To: Design team
Subject: Kick-off, desktop screw fastening gantry robot

Machine builders who make assembly cells for small electronics keep asking us for a ready screw station. We will supply a desktop gantry robot that takes loose screws, places them and tightens them. They set it on a bench in their cell, and add their own fixtures and guards. We plan 300 a year.

**Work**
- Two work stations. The operator reloads one while the other is being worked.
- Each station carries 15 kg of fixture and product, over a field of 200 x 350 mm.
- Screw seats lie 25 to 80 mm above the mounting surface.
- M2 pan heads to ISO 7045 with a cross recess, 3 to 8 mm long, tightened to 0.3 N m. Other sizes will follow. A floating or stripped screw must be reported.
- Position repeats within 0.05 mm.
- A 300 mm transfer takes at most 0.5 s. Buyers compare catalogues, so the linear axes must be settable to 2,000 mm/s.

**Place**
- Bench bay 1,050 mm wide, 900 mm deep and 900 mm high, including everything that moves.
- At most 120 kg, placed by hoist.
- Dry indoor air. Screws will be dropped on the machine.
- Service without taking the machine out of the cell's alignment.

**Connections**
- 220 V, 50 Hz, 750 W.
- Air at 0.5 to 0.6 MPa through 8 mm tube, and two switched 8 mm outlets for the buyer's fixture clamps.
- Sockets for two guard switches.
- Electrical equipment and stopping to IEC 60204-1.

**Cost**
Direct cost of 6,000 euros or less. There is no budget for large moulds or casting tools in the first year.

**Means**
We are an ordinary machinery firm with assembly, sheet metal, machining, welding and coating. Our regular suppliers cover castings, mouldings, extrusions, springs, gears, circuit boards and catalogue automation parts.

The designer's answer:

**What the work asks of the axes**

A table with its moving parts weighs 2.3 kg, so a loaded one is 17.3 kg. At 5 m/s² it needs 17.3 x 5 = 87 N. The head is budgeted at 7 kg, 2 kg of it moving vertically. X at 8 m/s² needs 56 N, and Z at 20 m/s² needs 2 x (20 + 9.8) = 60 N.

A 300 mm transfer at 1,000 mm/s with 8 m/s² ramps takes 0.30 + 0.125 = 0.43 s.

**Two tables under a fixed gantry**

A gantry that moves over fixed work would carry columns, beam and head, about 30 kg, past the operator's hands. Moving one loaded table takes 17.3 kg and leaves the other station still.

A turntable also separates loading from work. With two 200 x 350 fields back to back, the far corner lies √(175² + 200²) = 266 mm from its centre. A repeat of 0.05 mm there means about 39 arcseconds of indexing, and both stations would have to change together.

So X and Z ride on a fixed gantry, and Y1 and Y2 run independently, 416 mm apart. The feeder stands between them. The bit reaches x = 300 on each side, and the 200 mm field begins at 100. The lowest part of the Z slide is a tongue 27 wide, so it passes the feeder there.

**Belts, and one drive built four times**

At 2,000 mm/s a ball screw of 20 mm lead would turn at 6,000 rpm. A 24-tooth pulley of 3 mm pitch gives 72 mm a turn and needs 1,667 rpm, which a stepper can follow with reduced force. A 1,000-line encoder read fourfold gives 72/4,000 = 0.018 mm a count.

The cost aim decides for closed-loop steppers on a common motor face, rather than four AC servo axes. The idler, slider and belt clamp are common too.

| Axis | Motor | Peak force | Rated, to about 800 mm/s | Needed |
|---|---|---|---|---|
| Y | 3 N m | 262 N | 131 N | 87 N |
| X | 2.2 N m | 192 N | 96 N | 56 N |
| Z, 20 teeth | 1.2 N m | 126 N | 63 N | 60 N |

Z has only 3 N in hand before friction and the motor's own inertia, so its ramp is to be tested. Its power-off brake of 1 N m holds 105 N against 20 N of weight.

Each Y belt run is tensioned to 131 N. With the table near the motor, peak force adds nearly all of its 262 N to the short run. That stays below 131 + 262 = 393 N, and the steel cords are allowed 500 N.

**Guides that take the overhangs**

Each table runs on two size 15 rails, 60 mm apart, with four blocks. The table can also be bolted on 30 mm further inward. If the 15 kg then sits at its edge, 100 mm outside the near rail, the far rail sees 147 x 100/60 = 245 N of lift, shared by two blocks.

The bit stands 174 mm ahead of the beam. The two float springs push back with up to 59 N, which makes 10.3 N m. The X rails are 80 mm apart, so each takes 128 N over two blocks.

**A frame light enough to hoist**

The base plate is 12.7 mm aluminium, about 17 kg before cut-outs. The same plate in steel would add 32 kg and break the 120 kg limit. Its thickness leaves 4 mm of metal on each side of the M4 screws that hold the rear panel to its edge. Plates are routed, and their threads and dowel holes follow on the mill.

Columns and beam are aluminium extrusions: a die costs little beside a casting tool, and the section brings the chambers and the belt channel with it. With both ends held, the two columns sway about 0.004 mm under 56 N over their free 340 mm. The right column's rear chamber is also the cable duct.

Each Y bed, 80 x 25 mm, spans 475 mm between bearers. A loaded table bends it about 0.05 mm at mid-span, leaving out the rails' help. This is vertical and repeats.

**Picking up a screw hardly longer than its head is wide**

Blowing screws down a hose is fast. But an M2 x 3 is only 4.6 mm long with a head 4.0 mm wide, so a hose with room for the head hardly keeps it straight. The head therefore fetches each screw by vacuum from a bought rotary feeder.

The sleeve has a pocket 4.2 across and 2 deep, for a head of 4.0 by 1.6. A 3.2 mm opening behind it holds the screw with 8.0 mm² x 0.085 N/mm² = 0.7 N. The sleeve unscrews, so another screw size needs another sleeve and bit, and a feeder disc to suit.

**Two floats, so that Z need not find the surface**

Driving with a rigid Z would make the bit force depend on part height. Driver and nozzle instead ride on separate blocks of one miniature rail, each pressed down by a spring with 14 mm of travel. The nozzle stops on the work and the bit goes on.

The driver's spring has a rate of 1.05 N/mm. It gives 34 N at rest and 48 N at full float, with the driver's weight on top. The nozzle's gives 7 to 11 N.

The spindle is a bought servo screwdriver, rated 0.45 N m. Its amplifier reports torque and turns, which reveal a floating or stripped screw.

**Keeping dropped screws out**

Each saddle passes the deck by a neck 36 wide in a 40 mm slot. A folded strip 94 wide covers the slot, and the saddle reaches round it to the table.

Covers are 1.52 mm steel, laser cut and bent, then powder coated. At 300 a year this needs no moulds. Welded seams are ground flush before coating.

**Power, air and stopping**

A 48 V supply feeds the drives and a 24 V supply the logic. Emergency stop and guard sockets act on both channels of a safety relay. The controller brakes the axes first. After 0.3 s the relay opens two contactors and drops the Z brake and valves, whatever the controller does. A chopper burns braking energy above 53 V.

The head's leads and vacuum tube climb the right column, plug in behind the beam and cross a chain. Side by side they take 26.5 of its 30 mm. The chain's bend radius is 52 mm, over seven diameters of the thickest lead.

**Assembly and service**

1. Screw the base frame together, with dowels pressed in for the beds and columns, then fit the electrical tray.
2. Build each Y axis on its bed, and set it on the bearers' dowels.
3. Fit deck frame, console and rear panel, then saddles and strips.
4. Bolt on the left column, the beam with its drive, and the right column.
5. Build up the head, then slide in the deck and fit tables, feeder and chain.

The side panels end at the columns and come off with the gantry in place. The deck is three plates that slide out rearward, the middle one after the feeder's stand and lead are taken off it. This keeps the axes aligned during service.

**Check against the brief**

- **Bay: met.** The machine is 830 wide, about 773 deep and about 806 high over the cable arch. With the head fully right, the vacuum tube bows about 110 mm past the right column, so the swept width is about 940. A fixture as long as the field reaches 32 mm behind the base at the rear end of its travel, which makes the swept depth about 800.
- **Mass: met on estimate,** at 100 to 106 kg. Four M8 threads take lifting eyes. The rear pair lies under the beam housing, so its slings must lean rearward to clear it. A single hook would pull them against it, so a spreader frame that reaches behind the housing goes with the machine.
- **15 kg a station: met by calculation,** at 5 m/s² and up to 1,000 mm/s. The rated force falls from 131 N at 800 mm/s to 44 N at 2,000, so about 116 N is left at 1,000, against 87 N plus friction. The top of the ramp is to be tested.
- **Two stations: met.** Each table has its own drive.
- **Field: met, but not centred.** X covers 200 mm a side, from 100 to 300, which lies 8 mm inward of the table's middle. Y's 400 mm stroke is centred 47 mm behind the table's middle, so a 350 mm field must be set at least 22 mm rearward.
- **Seat heights: met.** The nozzle's mouth stands 104.5 mm above the table when raised and 4.5 mm when lowered. Inward of the left field, at x = -80, seats lower than about 23 mm would bring the vacuum fitting against the feeder unless the body is turned.
- **Transfer: met by calculation for the head,** 0.43 s. A fully loaded table takes 0.30 + 0.20 = 0.50 s, with nothing in hand, and is to be tested. If settling adds to that, the ramp must rise: 6 m/s² would give 0.47 s and need 104 N of the 116, before friction.
- **2,000 mm/s: met as a setting only.** X has 32 N left there, against 56 N for its full ramp, so the controller must ease that ramp above about 1,550 mm/s. Z could reach only √(20 x 0.1) = 1.4 m/s in its stroke even at its full ramp, and its force for that ramp ends at about 800 mm/s. A loaded table driven into its buffer at 2,000 mm/s would bring 35 J, more than the buffer's estimated 13 J. The controller therefore holds a table to 1,000 mm/s unless its load is entered as 2 kg or less. At that speed a full load brings at most 9 J and its motor's push up to 4. That uses up the buffer's 13 J, so the table needs a second buffer unless the test shows more. The head brings 14 J and its motor up to 3, too much for one buffer, so each column carries two, for 26 J together. The buffers are to be tested at that, and the stops that carry them recalculated. The X buffers stand only 1.4 mm clear of the guide blocks that run in beside them, so the test must also show that their bulge does no harm there.
- **Repeat of 0.05 mm: to be tested.**
- **M2 screws at 0.3 N m: met on torque.** Fault detection is to be tested, as there is no depth sensor.
- **Supply: 220 V met, 750 W to be tested.** At 85% efficiency a 48 V supply of 600 W and the 24 V one of 100 W would draw 700/0.85 = 824 W at full output. The 48 V supply is therefore a 500 W one, and the two draw 600/0.85 = 706 W. That draw, and whether this supply carries the axes' peaks, are to be tested.
- **Air, clamp outlets and guard sockets: met.** Three 8 mm unions serve the inlet and two outlets with a valve each, the regulator covers 0.05 to 0.7 MPa, and there are two guard sockets.
- **Dropped screws: not met.** The strips catch what falls, but 10.7 mm stays open between strip and deck, and a 4 mm screw head passes. Brushes must close it, hung inside the strips where they have room to bend over a passing saddle. Their fixing and bristle length have still to be worked out, and their hold on screws and drag on the saddles are to be tested.
- **Service: met in part.** The side panels come off within the bay, with a short key for the screws beneath. The deck plates need 660 mm free behind, so the cell must open there: can the buyers' cells do so? The pick point is set again after the feeder has been off.
- **IEC 60204-1: to be tested.** A stop also vents the clamp outlets: do the buyers' clamps hold without air? If not, their two valves must become ones that keep their position.
- **Cost: not costed.** The parts and work must be priced against the 6,000 euros before release. Steppers, shared drive parts, folded covers and the bought driver and feeder serve it.

The model that follows has neither the brushes nor the spreader frame yet, and its release waits for both.

design.py (build123d, millimetres) builds the pieces and their assembly, and ends with product, the parts list, where each made piece names the folder of its shop programs. Its other words: bodies: what moves as one, the first standing still; joins: how the copies of a body hold; joints: a tree, each at 0 in the pose drawn; stops: copies that meet at the end of a range; loops: pins that close a linkage; couples: gears, screws, belts and cables; springs: their two ends; cables: drawn only; order: each copy with the way it comes from, and how far; show: about six seconds of the product at work; carries: the load of its use; yearly: how many are made in a year; spec: the ratings, loads, sizes and flows of such a product; drives: what moves each axis; tools: tool points with their payload. Part 1 of 4:

FILE: design.py
"""Desktop screw fastening gantry robot: X and Z on a fixed gantry, two Y tables, a vacuum nozzle and a feeder."""
import math
from itertools import accumulate

from build123d import *


RIGHT, LEFT, REAR, FRONT, UP, DOWN = (1, 0, 0), (-1, 0, 0), (0, 1, 0), (0, -1, 0), (0, 0, 1), (0, 0, -1)
SIDES = (-1, 1)
CUT = Mode.SUBTRACT

# Stock and standard sizes
SHEET, BRACKET_T, BEND_R, SHELF_T, SHELF_R, LEAD_IN = 1.52, 1.9, 1.5, 3.04, 3, 0.3
PITCH = {3: 0.5, 4: 0.7, 5: 0.8, 6: 1, 8: 1.25}
CLEARANCE = {3: 3.4, 4: 4.5, 5: 5.5, 6: 6.6, 8: 9}
COUNTERBORE = {3: 6.5, 4: 8, 5: 9.5, 6: 11, 8: 15}
CAP_HEAD = {3: (5.5, 2.5), 4: (7, 3), 5: (8.5, 4), 6: (10, 5), 8: (13, 6)}  # head, key
BUTTON_KEY = {3: 2, 4: 2.5, 5: 3}
CLINCH = {3: (4.2, 6.3, 1.5), 4: (5.4, 7.9, 2)}  # shank, body, height
SPACERS, SPACER_H, SPACER_THREAD = {3: (5.5, 6), 4: (7, 8)}, 11, 8  # across flats, stud
DOWEL_FIT, DOWEL_SLOT = 0.02, 3
AIR_TUBE_D, VACUUM_TUBE_D, DRIVER_LEAD_D, GROMMET_HOLE = 8, 6, 7, 11

# Base shell
BASE_HALF, BASE_REAR, BASE_FRONT, SEAM_Y = 380, 384, -384, -276
SHELL_Z, DECK_TOP, DECK_T, DECK_HALF, PANEL_FLANGE = 25, 189, 3.04, 355, 40
DECK_Z, DECK_YS = DECK_TOP - DECK_T, (SEAM_Y + 0.3, BASE_REAR)
FOOT_D, FOOT_X, FOOT_YS = 50, 237.5, (-180, 290)
VENT_FIRST, VENT_PITCH, VENT_ROW_STEP, VENT_ROWS = (92, 138), 15, (-13.5, -20), 5
VENT_DS = (6,) * 15 + (5.5, 5, 4.5, 4, 3.5, 3)
AIR_PORTS = [(365, z) for z in (52, 76, 100)]
SOCKETS = [(344, z) for z in (118, 145)]
DECK_SCREW_YS = (-225, 54, 333)
LIFT_X, LIFT_YS = 368, (-243, 349)  # four M8 eyes under a spreader frame
RECESS_X, RECESS_W, RECESS_Y, RECESS_TOP, REGULATOR_Z, REGULATOR_T = -93, 90, 334, 157, 95, 36  # the regulator stands outside, in the rear panel
REGULATOR_W, PIPE_D, PIPE_PITCH, PIPE_DEPTH = 40, 9.73, 0.907, 8  # its ports are ISO 228 G1/8
FITTING_AF, FITTING_L, FITTING_THREAD, FITTING_SEAT = 14, 21, 5.5, 3  # their push-in fittings
FEEDER_LEAD = (-40, 300)

# Base frame
PLATE_T, FRAME_T, BEARER_T, DECK_RAIL_T, DECK_RAIL_H = 12.7, 19.05, 15.88, 15.875, 25.4
PLATE_Z = SHELL_Z + SHEET
FLOOR_Z = PLATE_Z + PLATE_T
FRAME_OUT, BEND_ROOM = BASE_HALF - SHEET, 2
FRAME_IN = BASE_HALF - FRAME_T
FRAME_X = BASE_HALF - FRAME_T / 2
FRAME_TOP, FRAME_REAR = DECK_Z - SHEET, BASE_REAR - SHEET
BEARER_YS = (-215, 260)
DECK_RAIL_YS = (SEAM_Y + DECK_RAIL_T / 2, FRAME_REAR - DECK_RAIL_T / 2)
DECK_RAIL_Z, STRINGER_X, HARNESS_Y = DECK_Z - DECK_RAIL_H / 2, 82, 318

# Console
CONSOLE_LEAN, CONSOLE_R, LIP_TOP = 34.5, 50, 56
LEAN_SIN, LEAN_COS = math.sin(math.radians(CONSOLE_LEAN)), math.cos(math.radians(CONSOLE_LEAN))
SLOPE_L = (DECK_TOP - LIP_TOP) / LEAN_COS
BROW_Y = BASE_FRONT + SLOPE_L * LEAN_SIN
BUTTON_XS, STOP_X, BUTTON_ROW, BUTTON_D, STOP_D = (-321, -241, -161, 161, 241), 321, 22, 19, 22
SCREEN, SCREEN_CUT, SCREEN_GLASS, SCREEN_DEPTH, SCREEN_HOLES = (203, 149), (192, 138), (155, 88), 24, (89, 30)
PORT_X, PORT_W, PORT_DEPTH, PORT_Z, PORT_PLAY = 248, 100, 7.5, 40.5, 0.4
USB_XS, USB_EARS, DSUB_X, DSUB_EARS, ROCKER_X = (-25, 25), 14, -26, 12.5, 21

# Gantry
COLUMN_T, COLUMN_W, COLUMN_Y, COLUMN_TOP, COLUMN_R = 35, 125, 261, 643, 4
COLUMN_WALL, CHAMBER_T, CHAMBER_YS = 12, 18, (3, 54.5)  # two chambers, the rear one a cable duct
COLUMN_FRONT = COLUMN_Y - COLUMN_W / 2
PANEL_END, CORNER_START = COLUMN_FRONT - 0.5, COLUMN_FRONT + COLUMN_W + 0.5  # the panels stop at the columns
DUCT_YS, DUCT_LOW, DUCT_HIGH = (281, 315), (151, 177), (613, 639)  # cable windows of the right column
BEAM_Z, BEAM_H, BEAM_YS = 584, 120, (240, 282)
BELT_CHANNEL, MOTOR_CHANNEL = 56, 60
BEAM_LOW, BEAM_TOP = BEAM_Z - BEAM_H / 2, BEAM_Z + BEAM_H / 2
BEAM_COVER_HALF, BEAM_COVER_H, BEAM_COVER_LIP = 407, 116, 10
BEAM_COVER_RETURN, NECK_STEP, SLOT_PLAY = (16, 7.5), 4, 1.5  # the head's lugs run in two open slots
BEAM_COVER_Y = COLUMN_FRONT - SPACER_H - SHEET
HOUSING_REAR, HOUSING_TOP = 357, BEAM_TOP + SHEET
GUSSET_LEG, GUSSET_T, GUSSET_W, GUSSET_HOLES = 82, 20, 16, (48, 73)

# Guides: EG15 rails with short blocks
RAIL_W, RAIL_H, RAIL_PITCH, RAIL_SEAT, SHOULDER_H = 15, 12.5, 60, 7.2, 2
GUIDE_H, BLOCK_W, BLOCK_L, BLOCK_HOLES = 24, 34, 40, 13
Y_RAIL_L, X_RAIL_L, Z_RAIL_L = 530, 744, 240
Y_RAIL_HOLES, X_RAIL_HOLES, Z_RAIL_HOLES = ([x - length / 2 for x in range(first, length, RAIL_PITCH)]
                                            for length, first in ((Y_RAIL_L, 20), (X_RAIL_L, 42), (Z_RAIL_L, 30)))
BUFFER, Z_BUFFER = (25, 15, 6, 10), (10, 8, 4, 8)  # diameter, length, thread, stud
BUFFER_L, BUFFER_H, STOP_BLOCK_T, STOP_FOOT = BUFFER[1], 28, 12, (21, 8)

# Belt drives, measured from the face that carries the idler
BELT_PITCH, BELT_W, BELT_BACK, BELT_TOOTH, BELT_CORD, BELT_Z = 3, 15, 1.2, 1.2, 0.38, 15.5
BELT_SQUEEZE, GROOVES, GROOVE_W, GROOVE_DEPTH, GROOVE_END = 0.2, 14, 1.6, 1.3, 24.5  # round grooves wedge the teeth, which are 1.75 wide
TEETH, Z_TEETH = 24, 20
PULLEY_R, Z_PULLEY_R = (n * BELT_PITCH / math.tau - BELT_CORD for n in (TEETH, Z_TEETH))
BELT_OUT = PULLEY_R + BELT_BACK
MOTOR_W, MOTOR_HOLES, MOTOR_PILOT, MOTOR_FLANGE, MOTOR_WEB = 57, 23.57, 38.1, 5, 8  # NEMA 23 face
SHAFT_D, SHAFT_L, SHAFT_FLAT, HUB_D, PULLEY_SCREW_Z = 10, 30, 4.5, 20, 10.5
Y_MOTOR_L, X_MOTOR_L, Z_MOTOR_L = 122, 90, 110
Y_OUTLET, X_OUTLET, Z_OUTLET = 108, 60, 55
SLIDER_T, IDLER_Z, IDLER_W, IDLER_FLANGE, IDLER_RIM, BEARING_ZS, AXLE_TOP, JACK_REACH = 5, 6, 19, 26, 1.2, (8, 16), 22.2, 28
SLIDER_HOLES, SLACKEN, TAKE_UP = (25, 39), 6.5, 4
JAW_HALF, JAW_T, JAW_ZS, JAW_SCREWS, ANVIL_T = 21, 6, (7.5, 37.5), (9, 32.5), 9
SENSOR_H, SENSOR_HOLES, FLAG_L, FLAG_HOLES = 18, 9.5, 14, (5, 8)

# Y axes
Y_AXIS_X, TABLE_Y = 208, -185
TABLE_W, TABLE_T, TABLE_TOP, GRID_PITCH, GRID_COUNT, TABLE_SHIFT = 200, 10, 230.5, 20, 9, 30
STRIP_HALF, STRIP_TOP, STRIP_LIP = 47, 214, 10
STRIP_RETURN = (41, 199.7)  # stiffens the strip and narrows the gap under it to 10.7
SADDLE_HALF, SADDLE_L, SADDLE_LEG, SADDLE_ZS = 61, 94, 12, (190.5, 198)
NECK_HALF, DECK_GAP, Y_CARRIAGE_T = 18, 20, 10  # the saddle's neck passes between two plates of the deck
BED_HALF, BED_YS, BED_ZS = 40, (-250, 300), (125, 150)
Y_RAIL_X, Y_BLOCK_Y, Y_BELT_Z, Y_JAW_Y, Y_MOTOR_Y, Y_PLATE_Y = 30, 27, 140, 8, 334, 275
Y_CARRIAGE_Z = BED_ZS[1] + GUIDE_H
Y_IDLER_Y = BED_YS[0] + JACK_REACH
Y_RAIL_END, Y_STOP = BED_YS[0] + Y_RAIL_L, BED_YS[1] - STOP_BLOCK_T
Y_ENDS = (BED_YS[0] + BUFFER_L + SADDLE_L / 2, Y_STOP - BUFFER_L - SADDLE_L / 2)  # the stroke of 400, and 14 of overrun in all
Y_HOME = Y_ENDS[0] + 5
Y_LEAD = Y_HOME + 31

# X axis and head
X_STROKE, X_OVERRUN, HEAD_X, Z_TRAVEL, Z_OVERRUN, FLOAT_TRAVEL = 600, 5, 4, 100, 3, 14
X_TRAVEL = X_STROKE + 2 * X_OVERRUN
X_RAIL_Z, X_BLOCK_X, X_MOTOR_X, X_CARRIAGE_T = 40, 46, 345.5, 12
X_SEAT_Y, X_CARRIAGE_Y, X_IDLER_X = BEAM_YS[0] + BELT_Z, BEAM_YS[0] - GUIDE_H, JACK_REACH - BASE_HALF
X_CARRIAGE_HALF = BASE_HALF - BUFFER_L - X_TRAVEL / 2
LUG_T, SLOT_REAR = 10, X_CARRIAGE_Y - NECK_STEP + SLOT_PLAY
HEAD_HALF, HEAD_FRONT, HEAD_BEVEL, HEAD_ZS, NOTCH_HALF, NOTCH_TOP = 44, 107, 11, (408, 759), 29, 512
HEAD_IN = HEAD_HALF - SHEET
BACK_YS = (172, 182)
BOX_REAR, BOX_LOW, BOX_BEVEL = 300, 671, (13, 30)
LOUVRE_Y, LOUVRE_L, LOUVRE_Z, LOUVRE_PITCH, LOUVRES = 229, 50, 690, 10, 6
Z_BELT_X, Z_RAIL_X, Z_RAIL_Z, Z_BLOCK_ZS, Z_MOTOR_Z, Z_END_T = -10.5, 22, 545, (565, 635), 700, 13
Z_SEAT_Y, Z_IDLER_Z = BACK_YS[1] - MOTOR_WEB, HEAD_ZS[0] + Z_END_T + JACK_REACH
SLIDE_YS, SLIDE_ZS = (139, BACK_YS[0] - GUIDE_H), (408, 655)
TONGUE_L, FLAG_REBATE, SENSOR_LAND = 60, 2, 30
STUD_AT, STUD_L, Z_ANVIL_HALF = (-30, 160, 377), 80, 33
BUMPER_D, BUMPER_PAD, BUMPER_THREAD = 8, 5, 5  # a soft cap on the stop bolt
Z_LOWEST = Z_TRAVEL + Z_OVERRUN
Z_JAW_Z = STUD_AT[2] + STUD_L + BUMPER_PAD + Z_LOWEST + Z_ANVIL_HALF

# Floating driver and nozzle on an MGN12 rail
MINI_RAIL_L, MINI_RAIL_Z, MINI_PITCH, MINI_H, MINI_W, MINI_L, MINI_HOLES = 120, 468, 25, 13, 27, 34.7, (7.5, 10)
MINI_BLOCK_ZS = (477.5, 425.5)
LEG_YS = (117, SLIDE_YS[0] - MINI_H)
BIT_Y, BIT_D, MOUNT_ZS, MOUNT_FIXING_YS, ARM_ZS = 66, 4, (452, 462), (87, 104), (384, 392)
DRIVER_W, DRIVER_T, DRIVER_BEVEL, DRIVER_ZS, DRIVER_HOLES, NOSE_D = 56, 42, 4, (7, 107, 113), (19, 13), 22
BOOT_R, BOOT_RIBS, BOOT_STEP = 150, 17, 1.5  # the ribbed boot of the driver's plug curves with its lead
POST_X, POST_Y, POST_D, POST_FOOT, POST_THREAD, SPRING_BAR_ZS = 19.5, 121.5, 5, (4, 8), 9, (532, 540)
SPRING_L = SPRING_BAR_ZS[0] - MOUNT_ZS[1]
DRIVER_SPRING, NOZZLE_SPRING = (1.1, 8.5, 34, 102), (0.7, 7.5, 26, 94)  # wire, outside, coils, free length; preloads of 35 and 7 N
VACUUM_D, VACUUM_L, VACUUM_PORT, GLAND_D, GLAND_THREAD, GLAND_AF, SLEEVE_D, SLEEVE_ZS = 18.5, 21, 10, 10, 6.5, 19.05, 7, (335, 371)
SLEEVE_PITCH, COLLAR, RELIEF, POST_PIN = 0.75, (9, 3), 1.3, (1.8, 36)
VACUUM_FLAT = 7.7  # seats the gasket of the M5 fitting
SLEEVE_BORE, HEAD_SEAT_D, HEAD_SEAT_ZS = 4.2, 3.2, (2, 4)  # pocket and shoulder for an ISO 7045 M2 head
SLEEVE_SEAT = ARM_ZS[0] - VACUUM_L - SLEEVE_ZS[0]

# Cable chain
LINK_PITCH, LINK_H, LINK_W, LINK_INSIDE, LINK_TURN = 27, 19, 38, 30, 30
CHAIN_Y, CHAIN_X, LOWER_LINKS, UPPER_LINKS, RESTING_LINKS, CHAIN_END_L = 329, 166, 13, 5, 7, 36
HARNESS_XS, BOX_NOTCH = (212, 290), (24, 720)  # where the harness leaves the beam housing and enters the motor box
CONNECTOR_X, CONNECTOR_L, HARNESS_Z = 350, 30, 633  # the leads that flex in the chain plug in behind the beam
LINK_TURNS = [0] * LOWER_LINKS + [LINK_TURN / 2] + [LINK_TURN] * 5 + [LINK_TURN / 2] + [0] * UPPER_LINKS
LINK_HEADINGS = [180 - turned for turned in accumulate(LINK_TURNS)]
LINK_STEPS = [Vector(LINK_PITCH, 0, 0).rotate(Axis.Y, -heading) for heading in LINK_HEADINGS]
LINK_PINS = list(accumulate(LINK_STEPS, initial=Vector(CHAIN_X, CHAIN_Y, HOUSING_TOP + LINK_H / 2)))

# Feeder and stand
FEEDER_HALF, FEEDER_YS, FEEDER_ZS, FEEDER_STEP, FEEDER_SIDE_T, PICK_Z = 62.5, (52, 252), (220, 358), (128, 287), 2, 292
STAND_HALF, STAND_YS, STAND_ZS = 65, (38, 276), (202, 212)
STAND_Y, UPRIGHT_W, UPRIGHT_TOP, UPRIGHT_HOLES, UPRIGHT_PITCH, UPRIGHT_ROWS = 169, 78, 297, 30, 10, 9
FEEDER_CLAMP_Z = 227

# Electrics and pneumatics: place, size (x, y, height)
TRAY_HALF, TRAY_YS, TRAY_T = 345, (-198, 244), 6.35
TRAY_TOP = FLOOR_Z + SPACER_H + TRAY_T
DRIVE_XS, DRIVE_Y, DRIVE_SIZE = (-95, 40, -5, -50), 160, (34, 104, 76)
AMPLIFIER_AT, AMPLIFIER_SIZE = (95, 150), (40, 130, 76)
MOTOR_SUPPLY_AT, MOTOR_SUPPLY_SIZE = (280, 100), (124, 225, 41)
LOGIC_SUPPLY_AT, LOGIC_SUPPLY_SIZE = (280, -105), (97, 129, 30)
FILTER_AT, FILTER_SIZE = (135, -120), (50, 65, 30)
VALVE_AT, VALVE_SIZE = (-295, 130), (66, 100, 40)
EJECTOR_AT, EJECTOR_SIZE = (-295, -10), (24, 80, 40)
CHOPPER_AT, CHOPPER_SIZE = (188, 135), (40, 100, 30)
DIN_AT, DIN_L = (24, 20), 280
CONTACTOR_SIZE, STRIP_SIZE, RELAY_SIZE = (45, 64, 4), (84, 48, 12), (45, 70, 6)  # width, height, poles
BOARD_AT, BOARD_SIZE, BOARD_T, BOARD_HOLES = (-15, -105), (180, 120), 1.6, (85, 55)
BOARD_PLUGS = {"J1": (-68, 50), "J2": (-44, 50), "J5": (-20, 50), "J4": (18, 50), "J3": (42, 50), "J6": (66, 50),
               "J19": (-68, -50), "J16": (-44, -50), "J17": (-20, -50), "J18": (18, -50), "J20": (42, -50), "J10": (65, -50),
               "J15": (-81, 34), "J13": (-81, 17), "J14": (-81, 1), "J9": (-81, -34),
               "J7": (81, 33), "J8": (81, 14), "J11": (81, -8), "J12": (81, -30)}
EARTH_LUG_T, EARTH_STACK, EARTH_BARREL = 1, 1.8, (0, -13, 9)
FAN_W, FAN_T, FAN_HOLES = 80, 25, 35.75

# Where the units stand
HERE = Location()
Y_AXES = [Pos(side * Y_AXIS_X, 0, 0) for side in SIDES]
SADDLES = [axis * Pos(0, TABLE_Y, 0) for axis in Y_AXES]
TABLES = [saddle * Pos(0, 0, TABLE_TOP - TABLE_T) * Rot(0, 0, turn) for saddle, turn in zip(SADDLES, (0, 180))]
HEAD = Pos(HEAD_X, 0, 0)
SPINDLE = HEAD * Pos(0, BIT_Y, 0)
DRIVER = SPINDLE * Pos(0, 0, MOUNT_ZS[1])


def facing(point, out, along=None):
    """A place at a point, with its z along out and its x along the second direction."""
    return Plane(origin=point, x_dir=along, z_dir=out).location


def spread(count, pitch):
    return [(k - (count - 1) / 2) * pitch for k in range(count)]


def corners(x, y, z=0):
    return [(i * x, j * y, z) for i in SIDES for j in SIDES]


def about(middle, size):
    return middle - size / 2, middle + size / 2


BEARERS = [Pos(0, y, FLOOR_Z) for y in BEARER_YS]
DECK_RAILS = [Pos(0, y, DECK_RAIL_Z) * Rot(0, 0, turn) for y, turn in zip(DECK_RAIL_YS, (0, 180))]
STRINGERS = [Pos(side * STRINGER_X, 0, DECK_RAIL_Z) for side in SIDES]
COLUMNS = [Pos(side * BASE_HALF, COLUMN_Y, 0) for side in SIDES]
COLUMN_CAPS = [Pos(side * (BASE_HALF + COLUMN_T / 2), COLUMN_Y, COLUMN_TOP) for side in SIDES]
GUSSETS = [Pos(side * BASE_HALF, COLUMN_Y, BEAM_LOW) * Rot(0, 0, 90 + 90 * side) for side in SIDES]
BEAM = Pos(0, BEAM_YS[0], BEAM_Z)
STRIP_BLOCKS = [axis * Pos(0, y, DECK_TOP) for axis in Y_AXES for y in DECK_RAIL_YS]
PANEL = facing((0, (BASE_FRONT + BROW_Y) / 2, (LIP_TOP + DECK_TOP) / 2), (0, -LEAN_COS, LEAN_SIN), RIGHT)
BUTTONS = [PANEL * Pos(x, BUTTON_ROW) for x in BUTTON_XS]
STOP_BUTTON = PANEL * Pos(STOP_X, BUTTON_ROW)
PORTS = [facing((side * PORT_X, BASE_FRONT + PORT_DEPTH, PORT_Z), FRONT, RIGHT) for side in SIDES]
AIR_UNIONS, SIDE_SOCKETS = ([facing((-BASE_HALF, y, z), LEFT, UP) for y, z in row] for row in (AIR_PORTS, SOCKETS))
FANS = [facing((0, BASE_REAR, 105), REAR, LEFT), facing((135, HOUSING_REAR, BEAM_Z), REAR, LEFT)]
INLET = facing((305, BASE_REAR, 80), REAR, LEFT)
REGULATOR = Pos(RECESS_X, RECESS_Y, REGULATOR_Z) * Rot(0, 0, 180)
AIR_Y = RECESS_Y + REGULATOR_T / 2
RECESS_GROMMETS = [facing((RECESS_X + side * RECESS_W / 2, AIR_Y, REGULATOR_Z), (-side, 0, 0)) for side in SIDES]
REGULATOR_PORTS = [facing((RECESS_X + side * REGULATOR_W / 2, AIR_Y, REGULATOR_Z), (side, 0, 0), UP) for side in SIDES]
CONNECTOR = Pos(CONNECTOR_X, BEAM_YS[1], HARNESS_Z)
TRAY_EARTHS = [Pos(x, y, TRAY_TOP) for x, y in ((185, 225), (140, 225), (120, -175))]
PANEL_EARTHS = [facing((140, FRAME_REAR, 100), FRONT, RIGHT), Pos(120, -298, PLATE_Z)]  # on the two panels that carry mains
BOARD = Pos(*BOARD_AT, TRAY_TOP + SPACER_H)
DIN_RAIL = Pos(*DIN_AT, TRAY_TOP)
CONTACTORS, TERMINALS, RELAY = [DIN_RAIL * Pos(x, 0) for x in (51, 97)], DIN_RAIL * Pos(-24, 0), DIN_RAIL * Pos(-98, 0)

# Lists of four run Y1, Y2, X, Z
AXES = ("Y1", "Y2", "X", "Z")
IDLERS = [*(axis * facing((BED_HALF, Y_IDLER_Y, Y_BELT_Z), RIGHT, REAR) for axis in Y_AXES),
          facing((X_IDLER_X, X_SEAT_Y, BEAM_Z), FRONT, RIGHT), HEAD * facing((Z_BELT_X, Z_SEAT_Y, Z_IDLER_Z), FRONT, UP)]
Y_SPAN, X_SPAN, Z_SPAN = Y_MOTOR_Y - Y_IDLER_Y, X_MOTOR_X - X_IDLER_X, Z_MOTOR_Z - Z_IDLER_Z
MOTORS = [*(idler * Pos(span, 0, -MOTOR_WEB) for idler, span in zip(IDLERS, (Y_SPAN, Y_SPAN, X_SPAN))),
          IDLERS[3] * Pos(Z_SPAN, PULLEY_R - Z_PULLEY_R, -MOTOR_WEB) * Rot(0, 0, 90)]
JAWS = [idler * Pos(along, 0) for idler, along in zip(IDLERS, [TABLE_Y + Y_JAW_Y - Y_IDLER_Y] * 2 + [HEAD_X - X_IDLER_X, Z_JAW_Z - Z_IDLER_Z])]
X_SENSOR_Z, X_LEAD_X, Z_SENSOR_AT = BEAM_Z - 21, -260, (-12, 640)  # the Z sensor stands midway between the teeth of the belt's two runs
SENSORS = [*(axis * facing((0, Y_HOME, BED_ZS[1]), UP, REAR) for axis in Y_AXES), facing((5 - X_TRAVEL / 2, X_SEAT_Y, X_SENSOR_Z), FRONT, RIGHT),
           HEAD * facing((Z_SENSOR_AT[0], BACK_YS[0], Z_SENSOR_AT[1]), FRONT, UP)]
FLAGS = [*(saddle * facing((0, 0, Y_CARRIAGE_Z), DOWN, REAR) for saddle in SADDLES), HEAD * facing((0, X_CARRIAGE_Y, X_SENSOR_Z), REAR, LEFT),
         HEAD * facing((Z_SENSOR_AT[0], SLIDE_YS[1] - FLAG_REBATE, Z_SENSOR_AT[1]), REAR, UP)]
Y_RAILS = [axis * facing((side * Y_RAIL_X, Y_RAIL_END - Y_RAIL_L / 2, BED_ZS[1]), UP, REAR) for axis in Y_AXES for side in SIDES]
X_RAILS = [BEAM * facing((0, 0, side * X_RAIL_Z), FRONT, RIGHT) for side in SIDES]
Z_RAIL = HEAD * facing((Z_RAIL_X, BACK_YS[0], Z_RAIL_Z), FRONT, UP)
Y_BLOCKS = [saddle * facing(point, UP, REAR) for saddle in SADDLES for point in corners(Y_RAIL_X, Y_BLOCK_Y, BED_ZS[1])]
X_BLOCKS = [rail * Pos(HEAD_X + side * X_BLOCK_X, 0) for rail in X_RAILS for side in SIDES]
Z_BLOCKS = [Z_RAIL * Pos(z - Z_RAIL_Z, 0) for z in Z_BLOCK_ZS]
MINI_RAIL = HEAD * facing((0, SLIDE_YS[0], MINI_RAIL_Z), FRONT, UP)
MINI_BLOCKS = [MINI_RAIL * Pos(z - MINI_RAIL_Z, 0) for z in MINI_BLOCK_ZS]
STOP_BLOCKS = [axis * facing((0, Y_STOP, BED_ZS[1]), UP, REAR) for axis in Y_AXES]
Z_STOP_BLOCK = HEAD * facing((28, BACK_YS[0], SLIDE_ZS[1] + Z_OVERRUN + Z_BUFFER[1]), FRONT, UP)
BUFFER_SEAT = facing((0, 0, BUFFER_H), LEFT)
BUFFERS = [*(stop * BUFFER_SEAT for stop in STOP_BLOCKS), *(axis * facing((0, BED_YS[0], BED_ZS[1] + BUFFER_H), REAR) for axis in Y_AXES),
           *(facing((side * BASE_HALF, X_CARRIAGE_Y - 7, BEAM_Z + z), (-side, 0, 0)) for z in (-13, 13) for side in SIDES)]  # two on each column, between the guide blocks
POSTS = [HEAD * Pos(x, POST_Y, MOUNT_ZS[1]) for x in (POST_X, -POST_X)]
LINKS = [Pos(pin) * Rot(0, -heading, 0) for pin, heading in zip(LINK_PINS, LINK_HEADINGS)]
CHAIN_ANCHOR, CHAIN_END = Pos(LINK_PINS[0]), Pos(LINK_PINS[-1])
GROMMETS = [HEAD * facing((HEAD_HALF, y, z), RIGHT) for y, z in ((192, 744), (192, 726))]
EDGE_TRIMS = [Pos(HARNESS_XS[0], CHAIN_Y, BEAM_TOP + SHEET / 2), HEAD * facing((BOX_NOTCH[0], BOX_REAR - SHEET / 2, 698), REAR, RIGHT)]
BOOT = [Pos(BOOT_R, 0, DRIVER_ZS[2] + 16) * Rot(0, k * BOOT_STEP, 0) * Pos(-BOOT_R, 0) for k in range(BOOT_RIBS + 1)]
TIES = [HEAD * facing((125, 130, 801), (1, -1, 0), DOWN), HEAD * facing((142, 80, 718), (-1, 0, -2), (2, 0, -1))]  # on the screwdriver's lead; x points to the vacuum tube
VACUUM_BODY = SPINDLE * Pos(0, 0, ARM_ZS[0])
NOZZLE_FITTING = VACUUM_BODY * facing((VACUUM_FLAT, 0, -VACUUM_PORT), RIGHT)
UPRIGHTS = [Pos(side * STAND_HALF, STAND_Y, DECK_TOP) * Rot(0, 0, 90 - 90 * side) for side in SIDES]
FEEDER_FEET = [(x, sum(FEEDER_YS) / 2 + y) for x, y, _ in corners(48, 85)]


class Screws:
    """A set of like screws: the points under their heads, the way that the heads face, and the units that have the set."""

    sets = []

    def __init__(self, name, kind, points, out=UP, units=(HERE,), mirrored=False):
        self.name, self.kind = name, kind
        self.standard, size = kind.split()
        self.d, self.length = (int(n) for n in size[1:].split("x"))
        seats = [facing(point, out) for point in points]
        if mirrored:
            seats = [facing((-x, y, z), (-out[0], *out[1:])) for x, y, z in points] + seats
        self.each = len(seats)
        self.places = [unit * seat for unit in units for seat in seats]
        Screws.sets.append(self)

    def copies(self):
        screw = make_screw(self.standard, self.d, self.length)
        return [place * screw for place in self.places]


class Dowels:
    """Pairs of dowels: two points on the joint's face, and the way that they stand out of the piece that they are pressed into."""

    sets = []

    def __init__(self, name, d, length, points, out=UP, units=(HERE,)):
        self.name, self.d, self.length, self.proud = name, d, length, length / 2 - 1
        self.places = [unit * facing(point, out, Vector(points[1]) - Vector(points[0])) for unit in units for point in points]
        Dowels.sets.append(self)

    def copies(self):
        dowel = make_dowel(self.d, self.length)
        return [place * Pos(0, 0, self.proud - self.length) * dowel for place in self.places]


COLUMN_SEATS = [column * Rot(0, 0, turn) for column, turn in zip(COLUMNS, (180, 0))]
BED_DOWELS = Dowels("Bed dowel", 6, 20, [(Y_RAIL_X, y, BED_ZS[0]) for y in BEARER_YS], units=Y_AXES)
COLUMN_DOWELS = Dowels("Column dowel", 6, 20, [(0, 0, 170), (0, 0, 50)], RIGHT, COLUMN_SEATS)
BEAM_DOWELS = Dowels("Beam dowel", 6, 20, [(0, 0, BEAM_Z + side * 52) for side in SIDES], RIGHT, COLUMN_SEATS)
HEAD_DOWELS = Dowels("Head dowel", 4, 12, [(10, BACK_YS[1], BEAM_Z + side * (BEAM_H + LUG_T) / 2) for side in SIDES], FRONT, [HEAD])
SADDLE_DOWELS = Dowels("Saddle dowel", 4, 12, [(0, side * 28, Y_CARRIAGE_Z + Y_CARRIAGE_T) for side in SIDES], DOWN, SADDLES)
TABLE_DOWELS = Dowels("Table dowel", 4, 12, [(side * (SADDLE_HALF - SADDLE_LEG / 2), side * 10, 0) for side in SIDES], units=TABLES)

BASE_SCREWS = Screws("Base screw", "ISO4762 M6x16", [(x, y, FLOOR_Z - 6) for x in (-Y_AXIS_X, 0, Y_AXIS_X) for y in BEARER_YS]
                     + [(side * (FRAME_IN + 8), y, FLOOR_Z - 6) for side in SIDES for y in (-266, -75, 130, 280)], DOWN)
BEARER_SCREWS = Screws("Bearer screw", "ISO4762 M6x25", [(FRAME_IN + 12, y, z) for y in BEARER_YS[1:] for z in (65, 105)], RIGHT, mirrored=True)
DECK_RAIL_SCREWS = Screws("Deck rail screw", "ISO4762 M4x20", [(FRAME_IN + 11, 0, z) for z in (-7, 3.5)], RIGHT, DECK_RAILS, True)
STRINGER_SCREWS = Screws("Stringer screw", "ISO4762 M4x20", [(STRINGER_X, 5 - DECK_RAIL_T / 2, z) for z in (-6, 6)], FRONT, DECK_RAILS, True)
PANEL_SCREWS = Screws("Panel screw", "ISO7380 M4x8", [(355, y, SHELL_Z) for y in (-240, -30, 180, 350)], DOWN, mirrored=True)
REAR_SCREWS = Screws("Rear panel screw", "ISO7380 M4x8", [(x, BASE_REAR, z) for x in (150, 340) for z in (PLATE_Z + PLATE_T / 2, DECK_RAIL_Z)], REAR, mirrored=True)
DECK_END_SCREWS = Screws("Deck end screw", "ISO7380 M4x10", [(x, y, DECK_TOP) for x in (100, 275) for y in DECK_RAIL_YS], mirrored=True)
DECK_SIDE_SCREWS = Screws("Deck side screw", "ISO7380 M4x8", [(349, y, DECK_TOP) for y in DECK_SCREW_YS], mirrored=True)
CONSOLE_SCREWS = Screws("Console screw", "ISO4762 M4x20", [(x, SEAM_Y + DECK_RAIL_T, DECK_RAIL_Z + 2) for x in (114, 320)], REAR, mirrored=True)
CONSOLE_FLOOR_SCREWS = Screws("Console floor screw", "ISO7380 M4x8", [(x, SEAM_Y + 12, SHELL_Z) for x in (100, 300)], DOWN, mirrored=True)
SCREEN_SCREWS = Screws("Screen screw", "ISO7380 M4x10", corners(*SCREEN_HOLES, -SCREEN_DEPTH - 2), DOWN, [PANEL])
USB_SCREWS = Screws("USB screw", "ISO7380 M3x6", [(x + side * USB_EARS, 0, 0) for x in USB_XS for side in SIDES], units=PORTS[:1])
DSUB_SCREWS = Screws("D-sub screw", "ISO7380 M3x6", [(DSUB_X + side * DSUB_EARS, 0, 0) for side in SIDES], units=PORTS[1:])
COLUMN_BOLTS = Screws("Column bolt", "ISO4762 M8x30", [(BASE_HALF + COLUMN_WALL, COLUMN_Y + y, z) for y in (-40, 40) for z in (50, 95, 140)], RIGHT, mirrored=True)
BEAM_BOLTS = Screws("Beam bolt", "ISO4762 M6x25", [(BASE_HALF + COLUMN_WALL, COLUMN_Y + y, BEAM_Z + z) for y, z, _ in corners(10, 40)], RIGHT, mirrored=True)
CAP_SCREWS = Screws("Column cap screw", "ISO10642 M3x8", [(0, side * 58.5, DECK_T) for side in SIDES], units=COLUMN_CAPS)
GUSSET_SIDE_SCREWS = Screws("Gusset side screw", "ISO4762 M5x20", [(12, 0, -n) for n in GUSSET_HOLES], RIGHT, GUSSETS)
GUSSET_TOP_SCREWS = Screws("Gusset top screw", "ISO4762 M5x20", [(n, 0, -12) for n in GUSSET_HOLES], DOWN, GUSSETS)
BEAM_COVER_SCREWS = Screws("Beam cover screw", "ISO7380 M4x8", [(397, BEAM_COVER_Y, BEAM_Z + z) for z in (-40, 40)], FRONT, mirrored=True)
HOUSING_TOP_SCREWS = Screws("Housing top screw", "ISO7380 M4x8", [(x, 258, HOUSING_TOP) for x in (100, 250)], mirrored=True)
HOUSING_LOW_SCREWS = Screws("Housing lower screw", "ISO7380 M4x8", [(x, 276, BEAM_LOW - SHEET) for x in (100, 250)], DOWN, mirrored=True)
GUARD_SCREWS = Screws("Beam guard screw", "ISO7380 M4x8", [(x, 245.5, BEAM_LOW - SHEET) for x in (70, 210, 350)], DOWN, mirrored=True)
FAN_SCREWS = Screws("Fan screw", "ISO7380 M4x10", corners(FAN_HOLES, FAN_HOLES, 1.6), units=FANS)
INLET_SCREWS = Screws("Inlet screw", "ISO7380 M3x6", [(side * 20, 0, 3) for side in SIDES], units=[INLET])
REGULATOR_SCREWS = Screws("Regulator screw", "ISO7380 M4x8", [(side * 10, SHEET, 0) for side in SIDES], REAR, [REGULATOR])
TRAY_SCREWS = Screws("Tray screw", "ISO4762 M4x12", [(337, y, TRAY_TOP) for y in (-190, -27, 236)] + [(150, 60, TRAY_TOP)], mirrored=True)
TRAY_UNITS = [*(((x, DRIVE_Y), DRIVE_SIZE) for x in DRIVE_XS), (AMPLIFIER_AT, AMPLIFIER_SIZE), (MOTOR_SUPPLY_AT, MOTOR_SUPPLY_SIZE),
              (LOGIC_SUPPLY_AT, LOGIC_SUPPLY_SIZE), (FILTER_AT, FILTER_SIZE), (VALVE_AT, VALVE_SIZE), (EJECTOR_AT, EJECTOR_SIZE), (CHOPPER_AT, CHOPPER_SIZE)]
UNIT_LUG_T, UNIT_LUG_HOLE = 3, 5
UNIT_SCREWS = Screws("Unit screw, thread lock", "ISO7380 M4x8", [(x, y + side * (size[1] / 2 + UNIT_LUG_HOLE), TRAY_TOP + UNIT_LUG_T) for (x, y), size in TRAY_UNITS for side in SIDES])
DIN_SCREWS = Screws("DIN rail screw", "ISO7380 M4x8", [(side * (DIN_L / 2 - 7), 0, 1) for side in SIDES], units=[DIN_RAIL])
EARTH_SCREWS = Screws("Earth screw", "ISO7380 M4x8", [(0, 0, EARTH_STACK)], units=TRAY_EARTHS)
EARTH_STUDS = Screws("Earth stud", "ISO7380 M4x8", [(0, 0, -SHEET)], DOWN, PANEL_EARTHS)
BOARD_SCREWS = Screws("Board screw", "ISO7380 M3x6", [(x * BOARD_HOLES[0], side * BOARD_HOLES[1], BOARD_T) for x in (-1, 0, 1) for side in SIDES], units=[BOARD])
BED_SCREWS = Screws("Bed screw", "ISO4762 M6x25", [(side * 7, y, BED_ZS[0] + 13) for y in BEARER_YS for side in SIDES], units=Y_AXES)
Y_RAIL_SCREWS = Screws("Y rail screw", "ISO4762 M4x16", [(x, 0, RAIL_SEAT) for x in Y_RAIL_HOLES], units=Y_RAILS)
X_RAIL_SCREWS = Screws("X rail screw", "ISO4762 M4x16", [(x, 0, RAIL_SEAT) for x in X_RAIL_HOLES], units=X_RAILS)
Z_RAIL_SCREWS = Screws("Z rail screw", "ISO4762 M4x16", [(x, 0, RAIL_SEAT) for x in Z_RAIL_HOLES], units=[Z_RAIL])
BLOCK_SCREWS = Screws("Block screw", "ISO4762 M4x10", [(0, side * BLOCK_HOLES, GUIDE_H + 5) for side in SIDES], units=Y_BLOCKS + X_BLOCKS + Z_BLOCKS)
MOTOR_SCREWS = Screws("Motor screw", "ISO4762 M4x12", corners(MOTOR_HOLES, MOTOR_HOLES, -MOTOR_FLANGE), DOWN, MOTORS)
PULLEY_SCREWS = Screws("Pulley set screw, thread lock", "ISO4026 M4x5", [(SHAFT_FLAT + 5, 0, PULLEY_SCREW_Z)], RIGHT,
                       [motor * Rot(0, 0, turn) for motor in MOTORS for turn in (0, 90)])
AXLE_SCREWS = Screws("Axle screw, thread lock", "ISO7380 M5x20", [(0, 0, AXLE_TOP)], units=IDLERS)
SLIDER_SCREWS = Screws("Slider screw", "ISO4762 M4x12", [(x, 0, SLIDER_T) for x in SLIDER_HOLES], units=IDLERS)
JACK_SCREWS = Screws("Jack screw", "ISO4762 M5x20", [(-JACK_REACH - 8, 0, BELT_Z)], LEFT, IDLERS[:2] + IDLERS[3:])
X_JACK_SCREW = Screws("X jack screw", "ISO4762 M5x25", [(-JACK_REACH - COLUMN_WALL, 0, BELT_Z)], LEFT, IDLERS[2:3])
Y_JAW_SCREWS = Screws("Y belt clamp screw", "ISO4762 M4x35", [(side * JAW_SCREWS[0], 40, JAW_SCREWS[1]) for side in SIDES], REAR, JAWS[:2])
JAW_SET_SCREWS = Screws("Belt clamp screw", "ISO4762 M4x16", [(side * JAW_SCREWS[0], BELT_OUT + ANVIL_T, JAW_SCREWS[1]) for side in SIDES], REAR, JAWS[2:])
X_ANVIL_SCREWS = Screws("X anvil screw", "ISO4762 M4x16", [(side * 16, BELT_OUT + ANVIL_T / 2, BELT_Z + GUIDE_H + 7) for side in SIDES], units=JAWS[2:3])
Z_ANVIL_SCREWS = Screws("Z anvil screw", "ISO4762 M4x16", [(side * (Z_ANVIL_HALF - 5), BELT_OUT + ANVIL_T, Z_SEAT_Y - sum(SLIDE_YS) / 2) for side in SIDES], REAR, JAWS[3:])
SENSOR_SCREWS = Screws("Sensor screw", "ISO7380 M3x8", [(side * SENSOR_HOLES, 0, 3) for side in SIDES], units=SENSORS)
FLAG_SCREWS = Screws("Flag screw", "ISO7380 M3x6", [(side * FLAG_HOLES[0], FLAG_HOLES[1], SHEET) for side in SIDES], units=FLAGS)
STOP_SCREWS = Screws("Stop block screw", "ISO4762 M6x25", [(-14, side * 6, STOP_FOOT[1]) for side in SIDES], units=STOP_BLOCKS)
Z_STOP_SCREWS = Screws("Z stop screw", "ISO4762 M4x30", [(STOP_BLOCK_T / 2, side * 8, 22) for side in SIDES], units=[Z_STOP_BLOCK])
Y_END_SCREWS = Screws("Y end plate screw", "ISO4762 M6x20", [(side * 16, BED_YS[0] - MOTOR_WEB, Y_BELT_Z) for side in SIDES], FRONT, Y_AXES)
Y_MOTOR_PLATE_SCREWS = Screws("Y motor plate screw", "ISO4762 M5x20", [(BED_HALF, y, Y_BELT_Z) for y in (281, 293)], RIGHT, Y_AXES)
SADDLE_SCREWS = Screws("Saddle screw", "ISO4762 M5x16", corners(9, 39, 192.5), units=SADDLES)
TABLE_SCREWS = Screws("Table screw", "ISO4762 M5x16", corners(SADDLE_HALF - SADDLE_LEG / 2, 30, 4.5), units=TABLES)
STRIP_BLOCK_SCREWS = Screws("Strip block screw", "ISO4762 M4x25", [(side * 8, 0, 14) for side in SIDES], units=STRIP_BLOCKS)
STRIP_FRONT_SCREWS = Screws("Strip front screw", "ISO7380 M4x8", [(side * 25, SEAM_Y - SHEET, 199) for side in SIDES], FRONT, Y_AXES)
STRIP_REAR_SCREWS = Screws("Strip rear screw", "ISO7380 M4x8", [(side * 19, DECK_RAIL_YS[1], STRIP_TOP) for side in SIDES], units=Y_AXES)
BACK_PLATE_SCREWS = Screws("Back plate screw", "ISO4762 M5x16", [(x, BACK_YS[1] - 4.5, BEAM_Z + z) for x, z, _ in corners(35.5, (BEAM_H + LUG_T) / 2)], FRONT, [HEAD])
Z_END_SCREWS = Screws("Z end plate screw", "ISO4762 M4x16", [(x, BACK_YS[0] + 5.5, HEAD_ZS[0] + Z_END_T / 2) for x in (-37, 12, 37)], REAR, [HEAD])
STOP_BOLT = Screws("Stop bolt", f"ISO4017 M5x{STUD_L}", [STUD_AT], DOWN, [HEAD])
Z_COVER_SCREWS = Screws("Z cover screw", "ISO7380 M3x6", [(HEAD_HALF, sum(BACK_YS) / 2, z) for z in (471, 554, 637)], RIGHT, [HEAD], True)
BOX_SCREWS = Screws("Motor box screw", "ISO7380 M3x6", [(HEAD_HALF, sum(BACK_YS) / 2, z) for z in (686, 730)], RIGHT, [HEAD], True)
CHAIN_BRACKET_SCREWS = Screws("Chain bracket screw, thread lock", "ISO7380 M4x8", [(x, BOX_REAR + SHELF_T, 717) for x in (-21, 7)], REAR, [HEAD])
CHAIN_SCREWS = Screws("Chain screw", "ISO7380 M3x6", [(26, side * 8, 2 - LINK_H / 2) for side in SIDES], units=[CHAIN_ANCHOR, CHAIN_END])
CONNECTOR_SCREWS = Screws("Connector screw", "ISO7380 M3x8", [(side * 9, 2, -11) for side in SIDES], REAR, [CONNECTOR])
MINI_RAIL_SCREWS = Screws("Float rail screw", "ISO4762 M3x10", [(x, 0, 3.5) for x in spread(5, MINI_PITCH)], units=[MINI_RAIL])
MINI_BLOCK_SCREWS = Screws("Float block screw", "ISO4762 M3x12", corners(*MINI_HOLES, SLIDE_YS[0] - LEG_YS[0]), units=MINI_BLOCKS)
SPRING_BAR_SCREWS = Screws("Spring bar screw", "ISO4762 M4x30", [(9, LEG_YS[0], sum(SPRING_BAR_ZS) / 2)], FRONT, [HEAD], True)
POST_SCREWS = Screws("Post screw, thread lock", "ISO4762 M3x30", [(0, 0, SPRING_BAR_ZS[1] - MOUNT_ZS[1])], units=POSTS)
DRIVER_SCREWS = Screws("Driver screw", "ISO4762 M4x12", corners(*DRIVER_HOLES, -5.5), DOWN, [DRIVER])
UPRIGHT_SCREWS = Screws("Feeder plate screw", "ISO7380 M4x10", [(BRACKET_T, side * UPRIGHT_HOLES, sum(STAND_ZS) / 2 - DECK_TOP) for side in SIDES], RIGHT, UPRIGHTS)
STAND_SCREWS = Screws("Feeder bracket screw", "ISO4762 M4x12", [(STRINGER_X - STAND_HALF, side * 42, BRACKET_T) for side in SIDES], units=UPRIGHTS)
FRONT_STOP_SCREWS = Screws("Front stop screw", "ISO4762 M4x16", [(11, STAND_YS[0] + 7, STAND_ZS[0])], DOWN, mirrored=True)
REAR_STOP_SCREWS = Screws("Rear stop screw", "ISO4762 M4x16", [(45, STAND_YS[1] - 12, STAND_ZS[0])], DOWN, mirrored=True)
FEEDER_SCREWS = Screws("Feeder hold-down screw", "ISO4762 M4x16", [(*foot, STAND_ZS[0]) for foot in FEEDER_FEET], DOWN)
FEEDER_CLAMP_SCREW = Screws("Feeder clamp screw, thread lock", "ISO4026 M5x12", [(0, FEEDER_YS[0] - 12, FEEDER_CLAMP_Z)], FRONT)


# Features. Each adds to, or cuts from, the part that is being built.

def block(xs, ys, zs, mode=Mode.ADD, r=0, along="z"):
    """A rectangle extruded between three pairs of limits; r rounds the edges that run along the named axis."""
    spans = dict(zip("xyz", (sorted(xs), sorted(ys), sorted(zs))))
    u, v = {"z": "xy", "x": "yz", "y": "zx"}[along]
    plane = {"z": Plane.XY, "x": Plane.YZ, "y": Plane.ZX}[along]
    size = [spans[n][1] - spans[n][0] for n in (u, v, along)]
    with BuildSketch(plane.offset(spans[along][0])) as outline:
        with Locations((sum(spans[u]) / 2, sum(spans[v]) / 2)):
            if r:
                RectangleRounded(size[0], size[1], r)
            else:
                Rectangle(size[0], size[1])
    extrude(outline.sketch, size[2], mode=mode)


def prism(plane, points, span, mode=Mode.ADD):
    """A polygon extruded between two offsets of its plane; a third number on a point is its corner radius."""
    with BuildSketch(plane.offset(min(span))) as outline:
        Polygon(*[point[:2] for point in points], align=None)
        for x, y, r in (point for point in points if len(point) == 3):
            fillet(outline.vertices().sort_by_distance((x, y, 0))[0], r)
    extrude(outline.sketch, abs(span[1] - span[0]), dir=plane.z_dir, mode=mode)


def folded(plane, points, span, t=SHEET, r=BEND_R):
    """Sheet bent along a line of points, with the metal on the line's left."""
    line = [Vector(*point) for point in points]
    lefts = [Vector(a.Y - b.Y, b.X - a.X).normalized() for a, b in zip(line, line[1:])]
    near, far = [], []
    for point, before, after in zip(line, lefts[:1] + lefts, lefts + lefts[-1:]):
        across = point + (before + after) * (t / (1 + before.dot(after)))
        turn = before.cross(after).Z
        radii = ((), ()) if abs(turn) < 1e-9 else ((r + t,), (r,)) if turn > 0 else ((r,), (r + t,))
        near.append((point.X, point.Y, *radii[0]))
        far.append((across.X, across.Y, *radii[1]))
    prism(plane, near + far[::-1], span)


def rounds(places, d, zs, mode=Mode.ADD):
    """A cylinder at each place, between two heights on that place's z."""
    with Locations(*[(place if isinstance(place, Location) else Pos(*place)) * Pos(0, 0, sum(zs) / 2) for place in places]):
        Cylinder(d / 2, abs(zs[1] - zs[0]), mode=mode)


def hexagon(af, zs, mode=Mode.ADD):
    with BuildSketch(Plane.XY.offset(zs[0])) as outline:
        RegularPolygon(af / 2, 6, major_radius=False)
    extrude(outline.sketch, zs[1] - zs[0], mode=mode)


def turned(points, mode=Mode.ADD):
    """A profile of (diameter, z) points revolved about z."""
    with BuildSketch(Plane.XZ) as profile:
        Polygon(*[(d / 2, z) for d, z in points], align=None)
    revolve(profile.sketch, Axis.Z, mode=mode)


def seen(places, at):
    """Places in the machine, as the piece that stands at 'at' has them."""
    return [at.inverse() * place for place in places]


def cleared(*sets, at=HERE, extra=0):
    for screws in sets:
        rounds(seen(screws.places, at), CLEARANCE[screws.d] + extra, (0, -screws.length), CUT)

def counterbored(*sets, at=HERE, d=None, height=25):
    for screws in sets:
        cleared(screws, at=at)
        rounds(seen(screws.places, at), d or COUNTERBORE[screws.d], (0, height), CUT)


def tapped(*sets, at=HERE):
    """Blind threads, two pitches past the screws' tips and drilled two pitches more."""
    for screws in sets:
        pitch = PITCH[screws.d]
        rounds(seen(screws.places, at), screws.d, (0, -screws.length - 2 * pitch), CUT)
        rounds(seen(screws.places, at), screws.d - pitch, (0, -screws.length - 4 * pitch), CUT)


def tapped_through(*sets, at=HERE, beyond=10):
    for screws in sets:
        rounds(seen(screws.places, at), screws.d, (1, -screws.length - beyond), CUT)


def dowel_seats(*sets, at=HERE):
    """Reamed holes that the dowels are pressed into."""
    for dowels in sets:
        rounds(seen(dowels.places, at), dowels.d - DOWEL_FIT, (0, dowels.proud - dowels.length - 1), CUT)


def dowel_holes(dowels, at=HERE, beyond=1):
    """Reamed holes that slip over the dowels, where both pieces are drilled on the mill."""
    rounds(seen(dowels.places, at), dowels.d + DOWEL_FIT, (0, dowels.proud + beyond), CUT)


def dowel_hole_and_slot(*sets, at=HERE):
    """A reamed hole for the first dowel of each pair and a slot for the second, so that their distance is free."""
    for dowels in sets:
        places, d, depth = seen(dowels.places, at), dowels.d + DOWEL_FIT, dowels.proud + 1
        rounds(places[::2], d, (0, depth), CUT)
        for place in places[1::2]:
            with BuildSketch(Plane(place)) as slot:
                SlotCenterToCenter(DOWEL_SLOT, d)
            extrude(slot.sketch, depth, mode=CUT)


def toothed_rim(teeth, r, zs):
    """HTD 3M teeth."""
    with BuildSketch(Plane.XY.offset(zs[0])) as rim:
        Circle(r)
        with PolarLocations(r - 0.3, teeth):
            Circle(0.95, mode=CUT)
    extrude(rim.sketch, zs[1] - zs[0])


def register(place, spigot, depth):
    """The bore that centres a spigot, with 0.2 of play and a lead-in."""
    rounds([place], spigot + 0.2, (0, depth), CUT)
    with Locations(place * Pos(0, 0, LEAD_IN / 2)):
        Cone(spigot / 2 + 0.1 + LEAD_IN, spigot / 2 + 0.1, LEAD_IN, mode=CUT)


def fan_opening(place):
    rounds([place], FAN_W - 4, (0, -SHEET), CUT)
    cleared(FAN_SCREWS)


# Base frame

def make_base_plate():
    at = Pos(0, 0, PLATE_Z)
    with BuildPart() as plate:
        block(about(0, 2 * FRAME_OUT - 3.5), (SEAM_Y, FRAME_REAR), (0, PLATE_T), r=2)
        counterbored(BASE_SCREWS, at=at)
        block(about(RECESS_X, RECESS_W), (RECESS_Y, BASE_REAR + 10), (0, PLATE_T), CUT, r=7)  # the regulator's bowl drains to the bench
        tapped_through(PANEL_SCREWS, CONSOLE_FLOOR_SCREWS, TRAY_SCREWS, at=at, beyond=20)
        tapped(REAR_SCREWS, at=at)
        rounds([(side * FOOT_X, y) for side in SIDES for y in FOOT_YS], 8, (0, PLATE_T), CUT)
    return plate.part


def side_frame(side):
    at = Pos(side * FRAME_X, 0, 0)
    xs, rebate = about(0, FRAME_T), FRAME_OUT - FRAME_X
    with BuildPart() as frame:
        prism(Plane.YZ, [(SEAM_Y, FLOOR_Z), (328, FLOOR_Z), (328, 160, 7), (FRAME_REAR, 160), (FRAME_REAR, FRAME_TOP), (SEAM_Y, FRAME_TOP)], xs)
        block(xs, (-256, 105), (51, 147), CUT, r=8, along="x")  # behind the vents
        if side > 0:
            block(xs, DUCT_YS, (DUCT_LOW[0], DECK_TOP + 10), CUT, r=7, along="x")
        for y in DECK_SCREW_YS:  # the panel's clinch nuts pass
            block(xs, about(y, 20), (FRAME_TOP - 3, DECK_TOP + 20), CUT, r=7, along="x")
        for ys in ((SEAM_Y, COLUMN_FRONT + COLUMN_R), (COLUMN_FRONT + COLUMN_W - COLUMN_R, FRAME_REAR)):  # the panels lie in rebates, and the column on bare metal
            block((side * rebate, side * FRAME_T), ys, (FLOOR_Z, FRAME_TOP), CUT)
        block((side * (rebate - BEND_ROOM), side * FRAME_T), (SEAM_Y, FRAME_REAR), (FRAME_TOP - BEND_ROOM, FRAME_TOP), CUT)  # room for the panel's bend
        counterbored(BEARER_SCREWS, DECK_RAIL_SCREWS, at=at)
        tapped(BASE_SCREWS, at=at)
        tapped_through(COLUMN_BOLTS, at=at)
        dowel_seats(COLUMN_DOWELS, at=at)
        lift_points = [(side * (LIFT_X - FRAME_X), y, FRAME_TOP) for y in LIFT_YS]
        rounds(lift_points, 8, (0, -16), CUT)
        rounds(lift_points, 6.8, (0, -19), CUT)
    return frame.part


def make_left_frame():
    return side_frame(-1)


def make_right_frame():
    return side_frame(1)


def make_bed_bearer():
    ys = about(0, BEARER_T)
    with BuildPart() as bearer:
        block((-FRAME_IN, FRAME_IN), ys, (0, BED_ZS[0] - FLOOR_Z))
        for side in SIDES:
            for near, far in ((25, 150), (262, 332)):  # ways for cables and air
                block((side * near, side * far), ys, (20, 68), CUT, r=8, along="y")
        tapped(BASE_SCREWS, BEARER_SCREWS, BED_SCREWS, at=BEARERS[1])
        dowel_seats(BED_DOWELS, at=BEARERS[1])
    return bearer.part


def make_deck_rail():
    with BuildPart() as rail:
        Box(2 * FRAME_IN, DECK_RAIL_T, DECK_RAIL_H)
        for side in SIDES:  # passes under the side panels' flanges
            block((side * (BASE_HALF - PANEL_FLANGE - 8), side * BASE_HALF), about(0, DECK_RAIL_T), (DECK_RAIL_H / 2 - SHEET, 2 * DECK_RAIL_H), CUT, r=7, along="y")
        tapped(DECK_RAIL_SCREWS, DECK_END_SCREWS, STRIP_BLOCK_SCREWS, at=DECK_RAILS[0])
        cleared(CONSOLE_SCREWS, at=DECK_RAILS[0], extra=0.3)
        tapped_through(REAR_SCREWS, at=DECK_RAILS[1])
        counterbored(STRINGER_SCREWS, at=DECK_RAILS[0])
    return rail.part


def make_stringer():
    """Carries the feeder and the middle of the deck."""
    xs, top = about(0, DECK_RAIL_T), DECK_RAIL_H / 2
    with BuildPart() as stringer:
        block(xs, (SEAM_Y + DECK_RAIL_T, FRAME_REAR - DECK_RAIL_T), (-top, top))
        block(xs, about(HARNESS_Y, 46), (top - 14, DECK_RAIL_H), CUT, r=7, along="x")  # the head's harness lies in this notch
        tapped(STRINGER_SCREWS, STAND_SCREWS, at=STRINGERS[0])
    return stringer.part


def make_tray():
    at = Pos(0, 0, TRAY_TOP)
    with BuildPart() as tray:
        block((-TRAY_HALF, TRAY_HALF), TRAY_YS, (-TRAY_T, 0), r=5)
        cleared(TRAY_SCREWS, at=at)
        tapped_through(UNIT_SCREWS, DIN_SCREWS, BOARD_SCREWS, EARTH_SCREWS, at=at, beyond=15)
    return tray.part


# Shell

def panel_channel(side, ys):
    at = Pos(side * BASE_HALF, 0, 0)
    section = [(-33 * side, SHELL_Z), (0, SHELL_Z), (0, DECK_Z), (-PANEL_FLANGE * side, DECK_Z)]
    folded(Plane.XZ, section[::side], [-y for y in ys])
    cleared(PANEL_SCREWS, at=at, extra=0.7)
    rounds(seen(DECK_SIDE_SCREWS.places, at), CLINCH[4][0], (0, -8), CUT)  # clinch nuts
    rounds([(side * (LIFT_X - BASE_HALF), y, DECK_Z) for y in LIFT_YS], CLEARANCE[8], (0, -SHEET), CUT)


def side_panel(side):
    """Comes off sideways for service, with the gantry left in place."""
    with BuildPart() as panel:
        panel_channel(side, (SEAM_Y, PANEL_END))
        with BuildSketch(Plane.YZ):
            for k, d in enumerate(VENT_DS):
                with Locations(*[(VENT_FIRST[0] - k * VENT_PITCH + row * VENT_ROW_STEP[0], VENT_FIRST[1] + row * VENT_ROW_STEP[1]) for row in range(VENT_ROWS)]):
                    Circle(d / 2)
        extrude(amount=SHEET, both=True, mode=CUT)
    return panel.part


def corner_panel(side):
    """Behind the column; a tongue of its top flange runs forward to the side panel."""
    with BuildPart() as panel:
        panel_channel(side, (CORNER_START, BASE_REAR))
        block((-side * PANEL_FLANGE, -side * (SHEET + BEND_R)), (PANEL_END + 0.5, CORNER_START), (FRAME_TOP, DECK_Z))
        if side < 0:
            with BuildSketch(Plane.YZ):
                with Locations(*AIR_PORTS):
                    Circle(7.25)
                with Locations(*SOCKETS):
                    Circle(8.25)
            extrude(amount=SHEET, both=True, mode=CUT)
    return panel.part


def make_left_corner_panel():
    return corner_panel(-1)


def make_right_corner_panel():
    return corner_panel(1)


def make_left_panel():
    return side_panel(-1)


def make_right_panel():
    return side_panel(1)
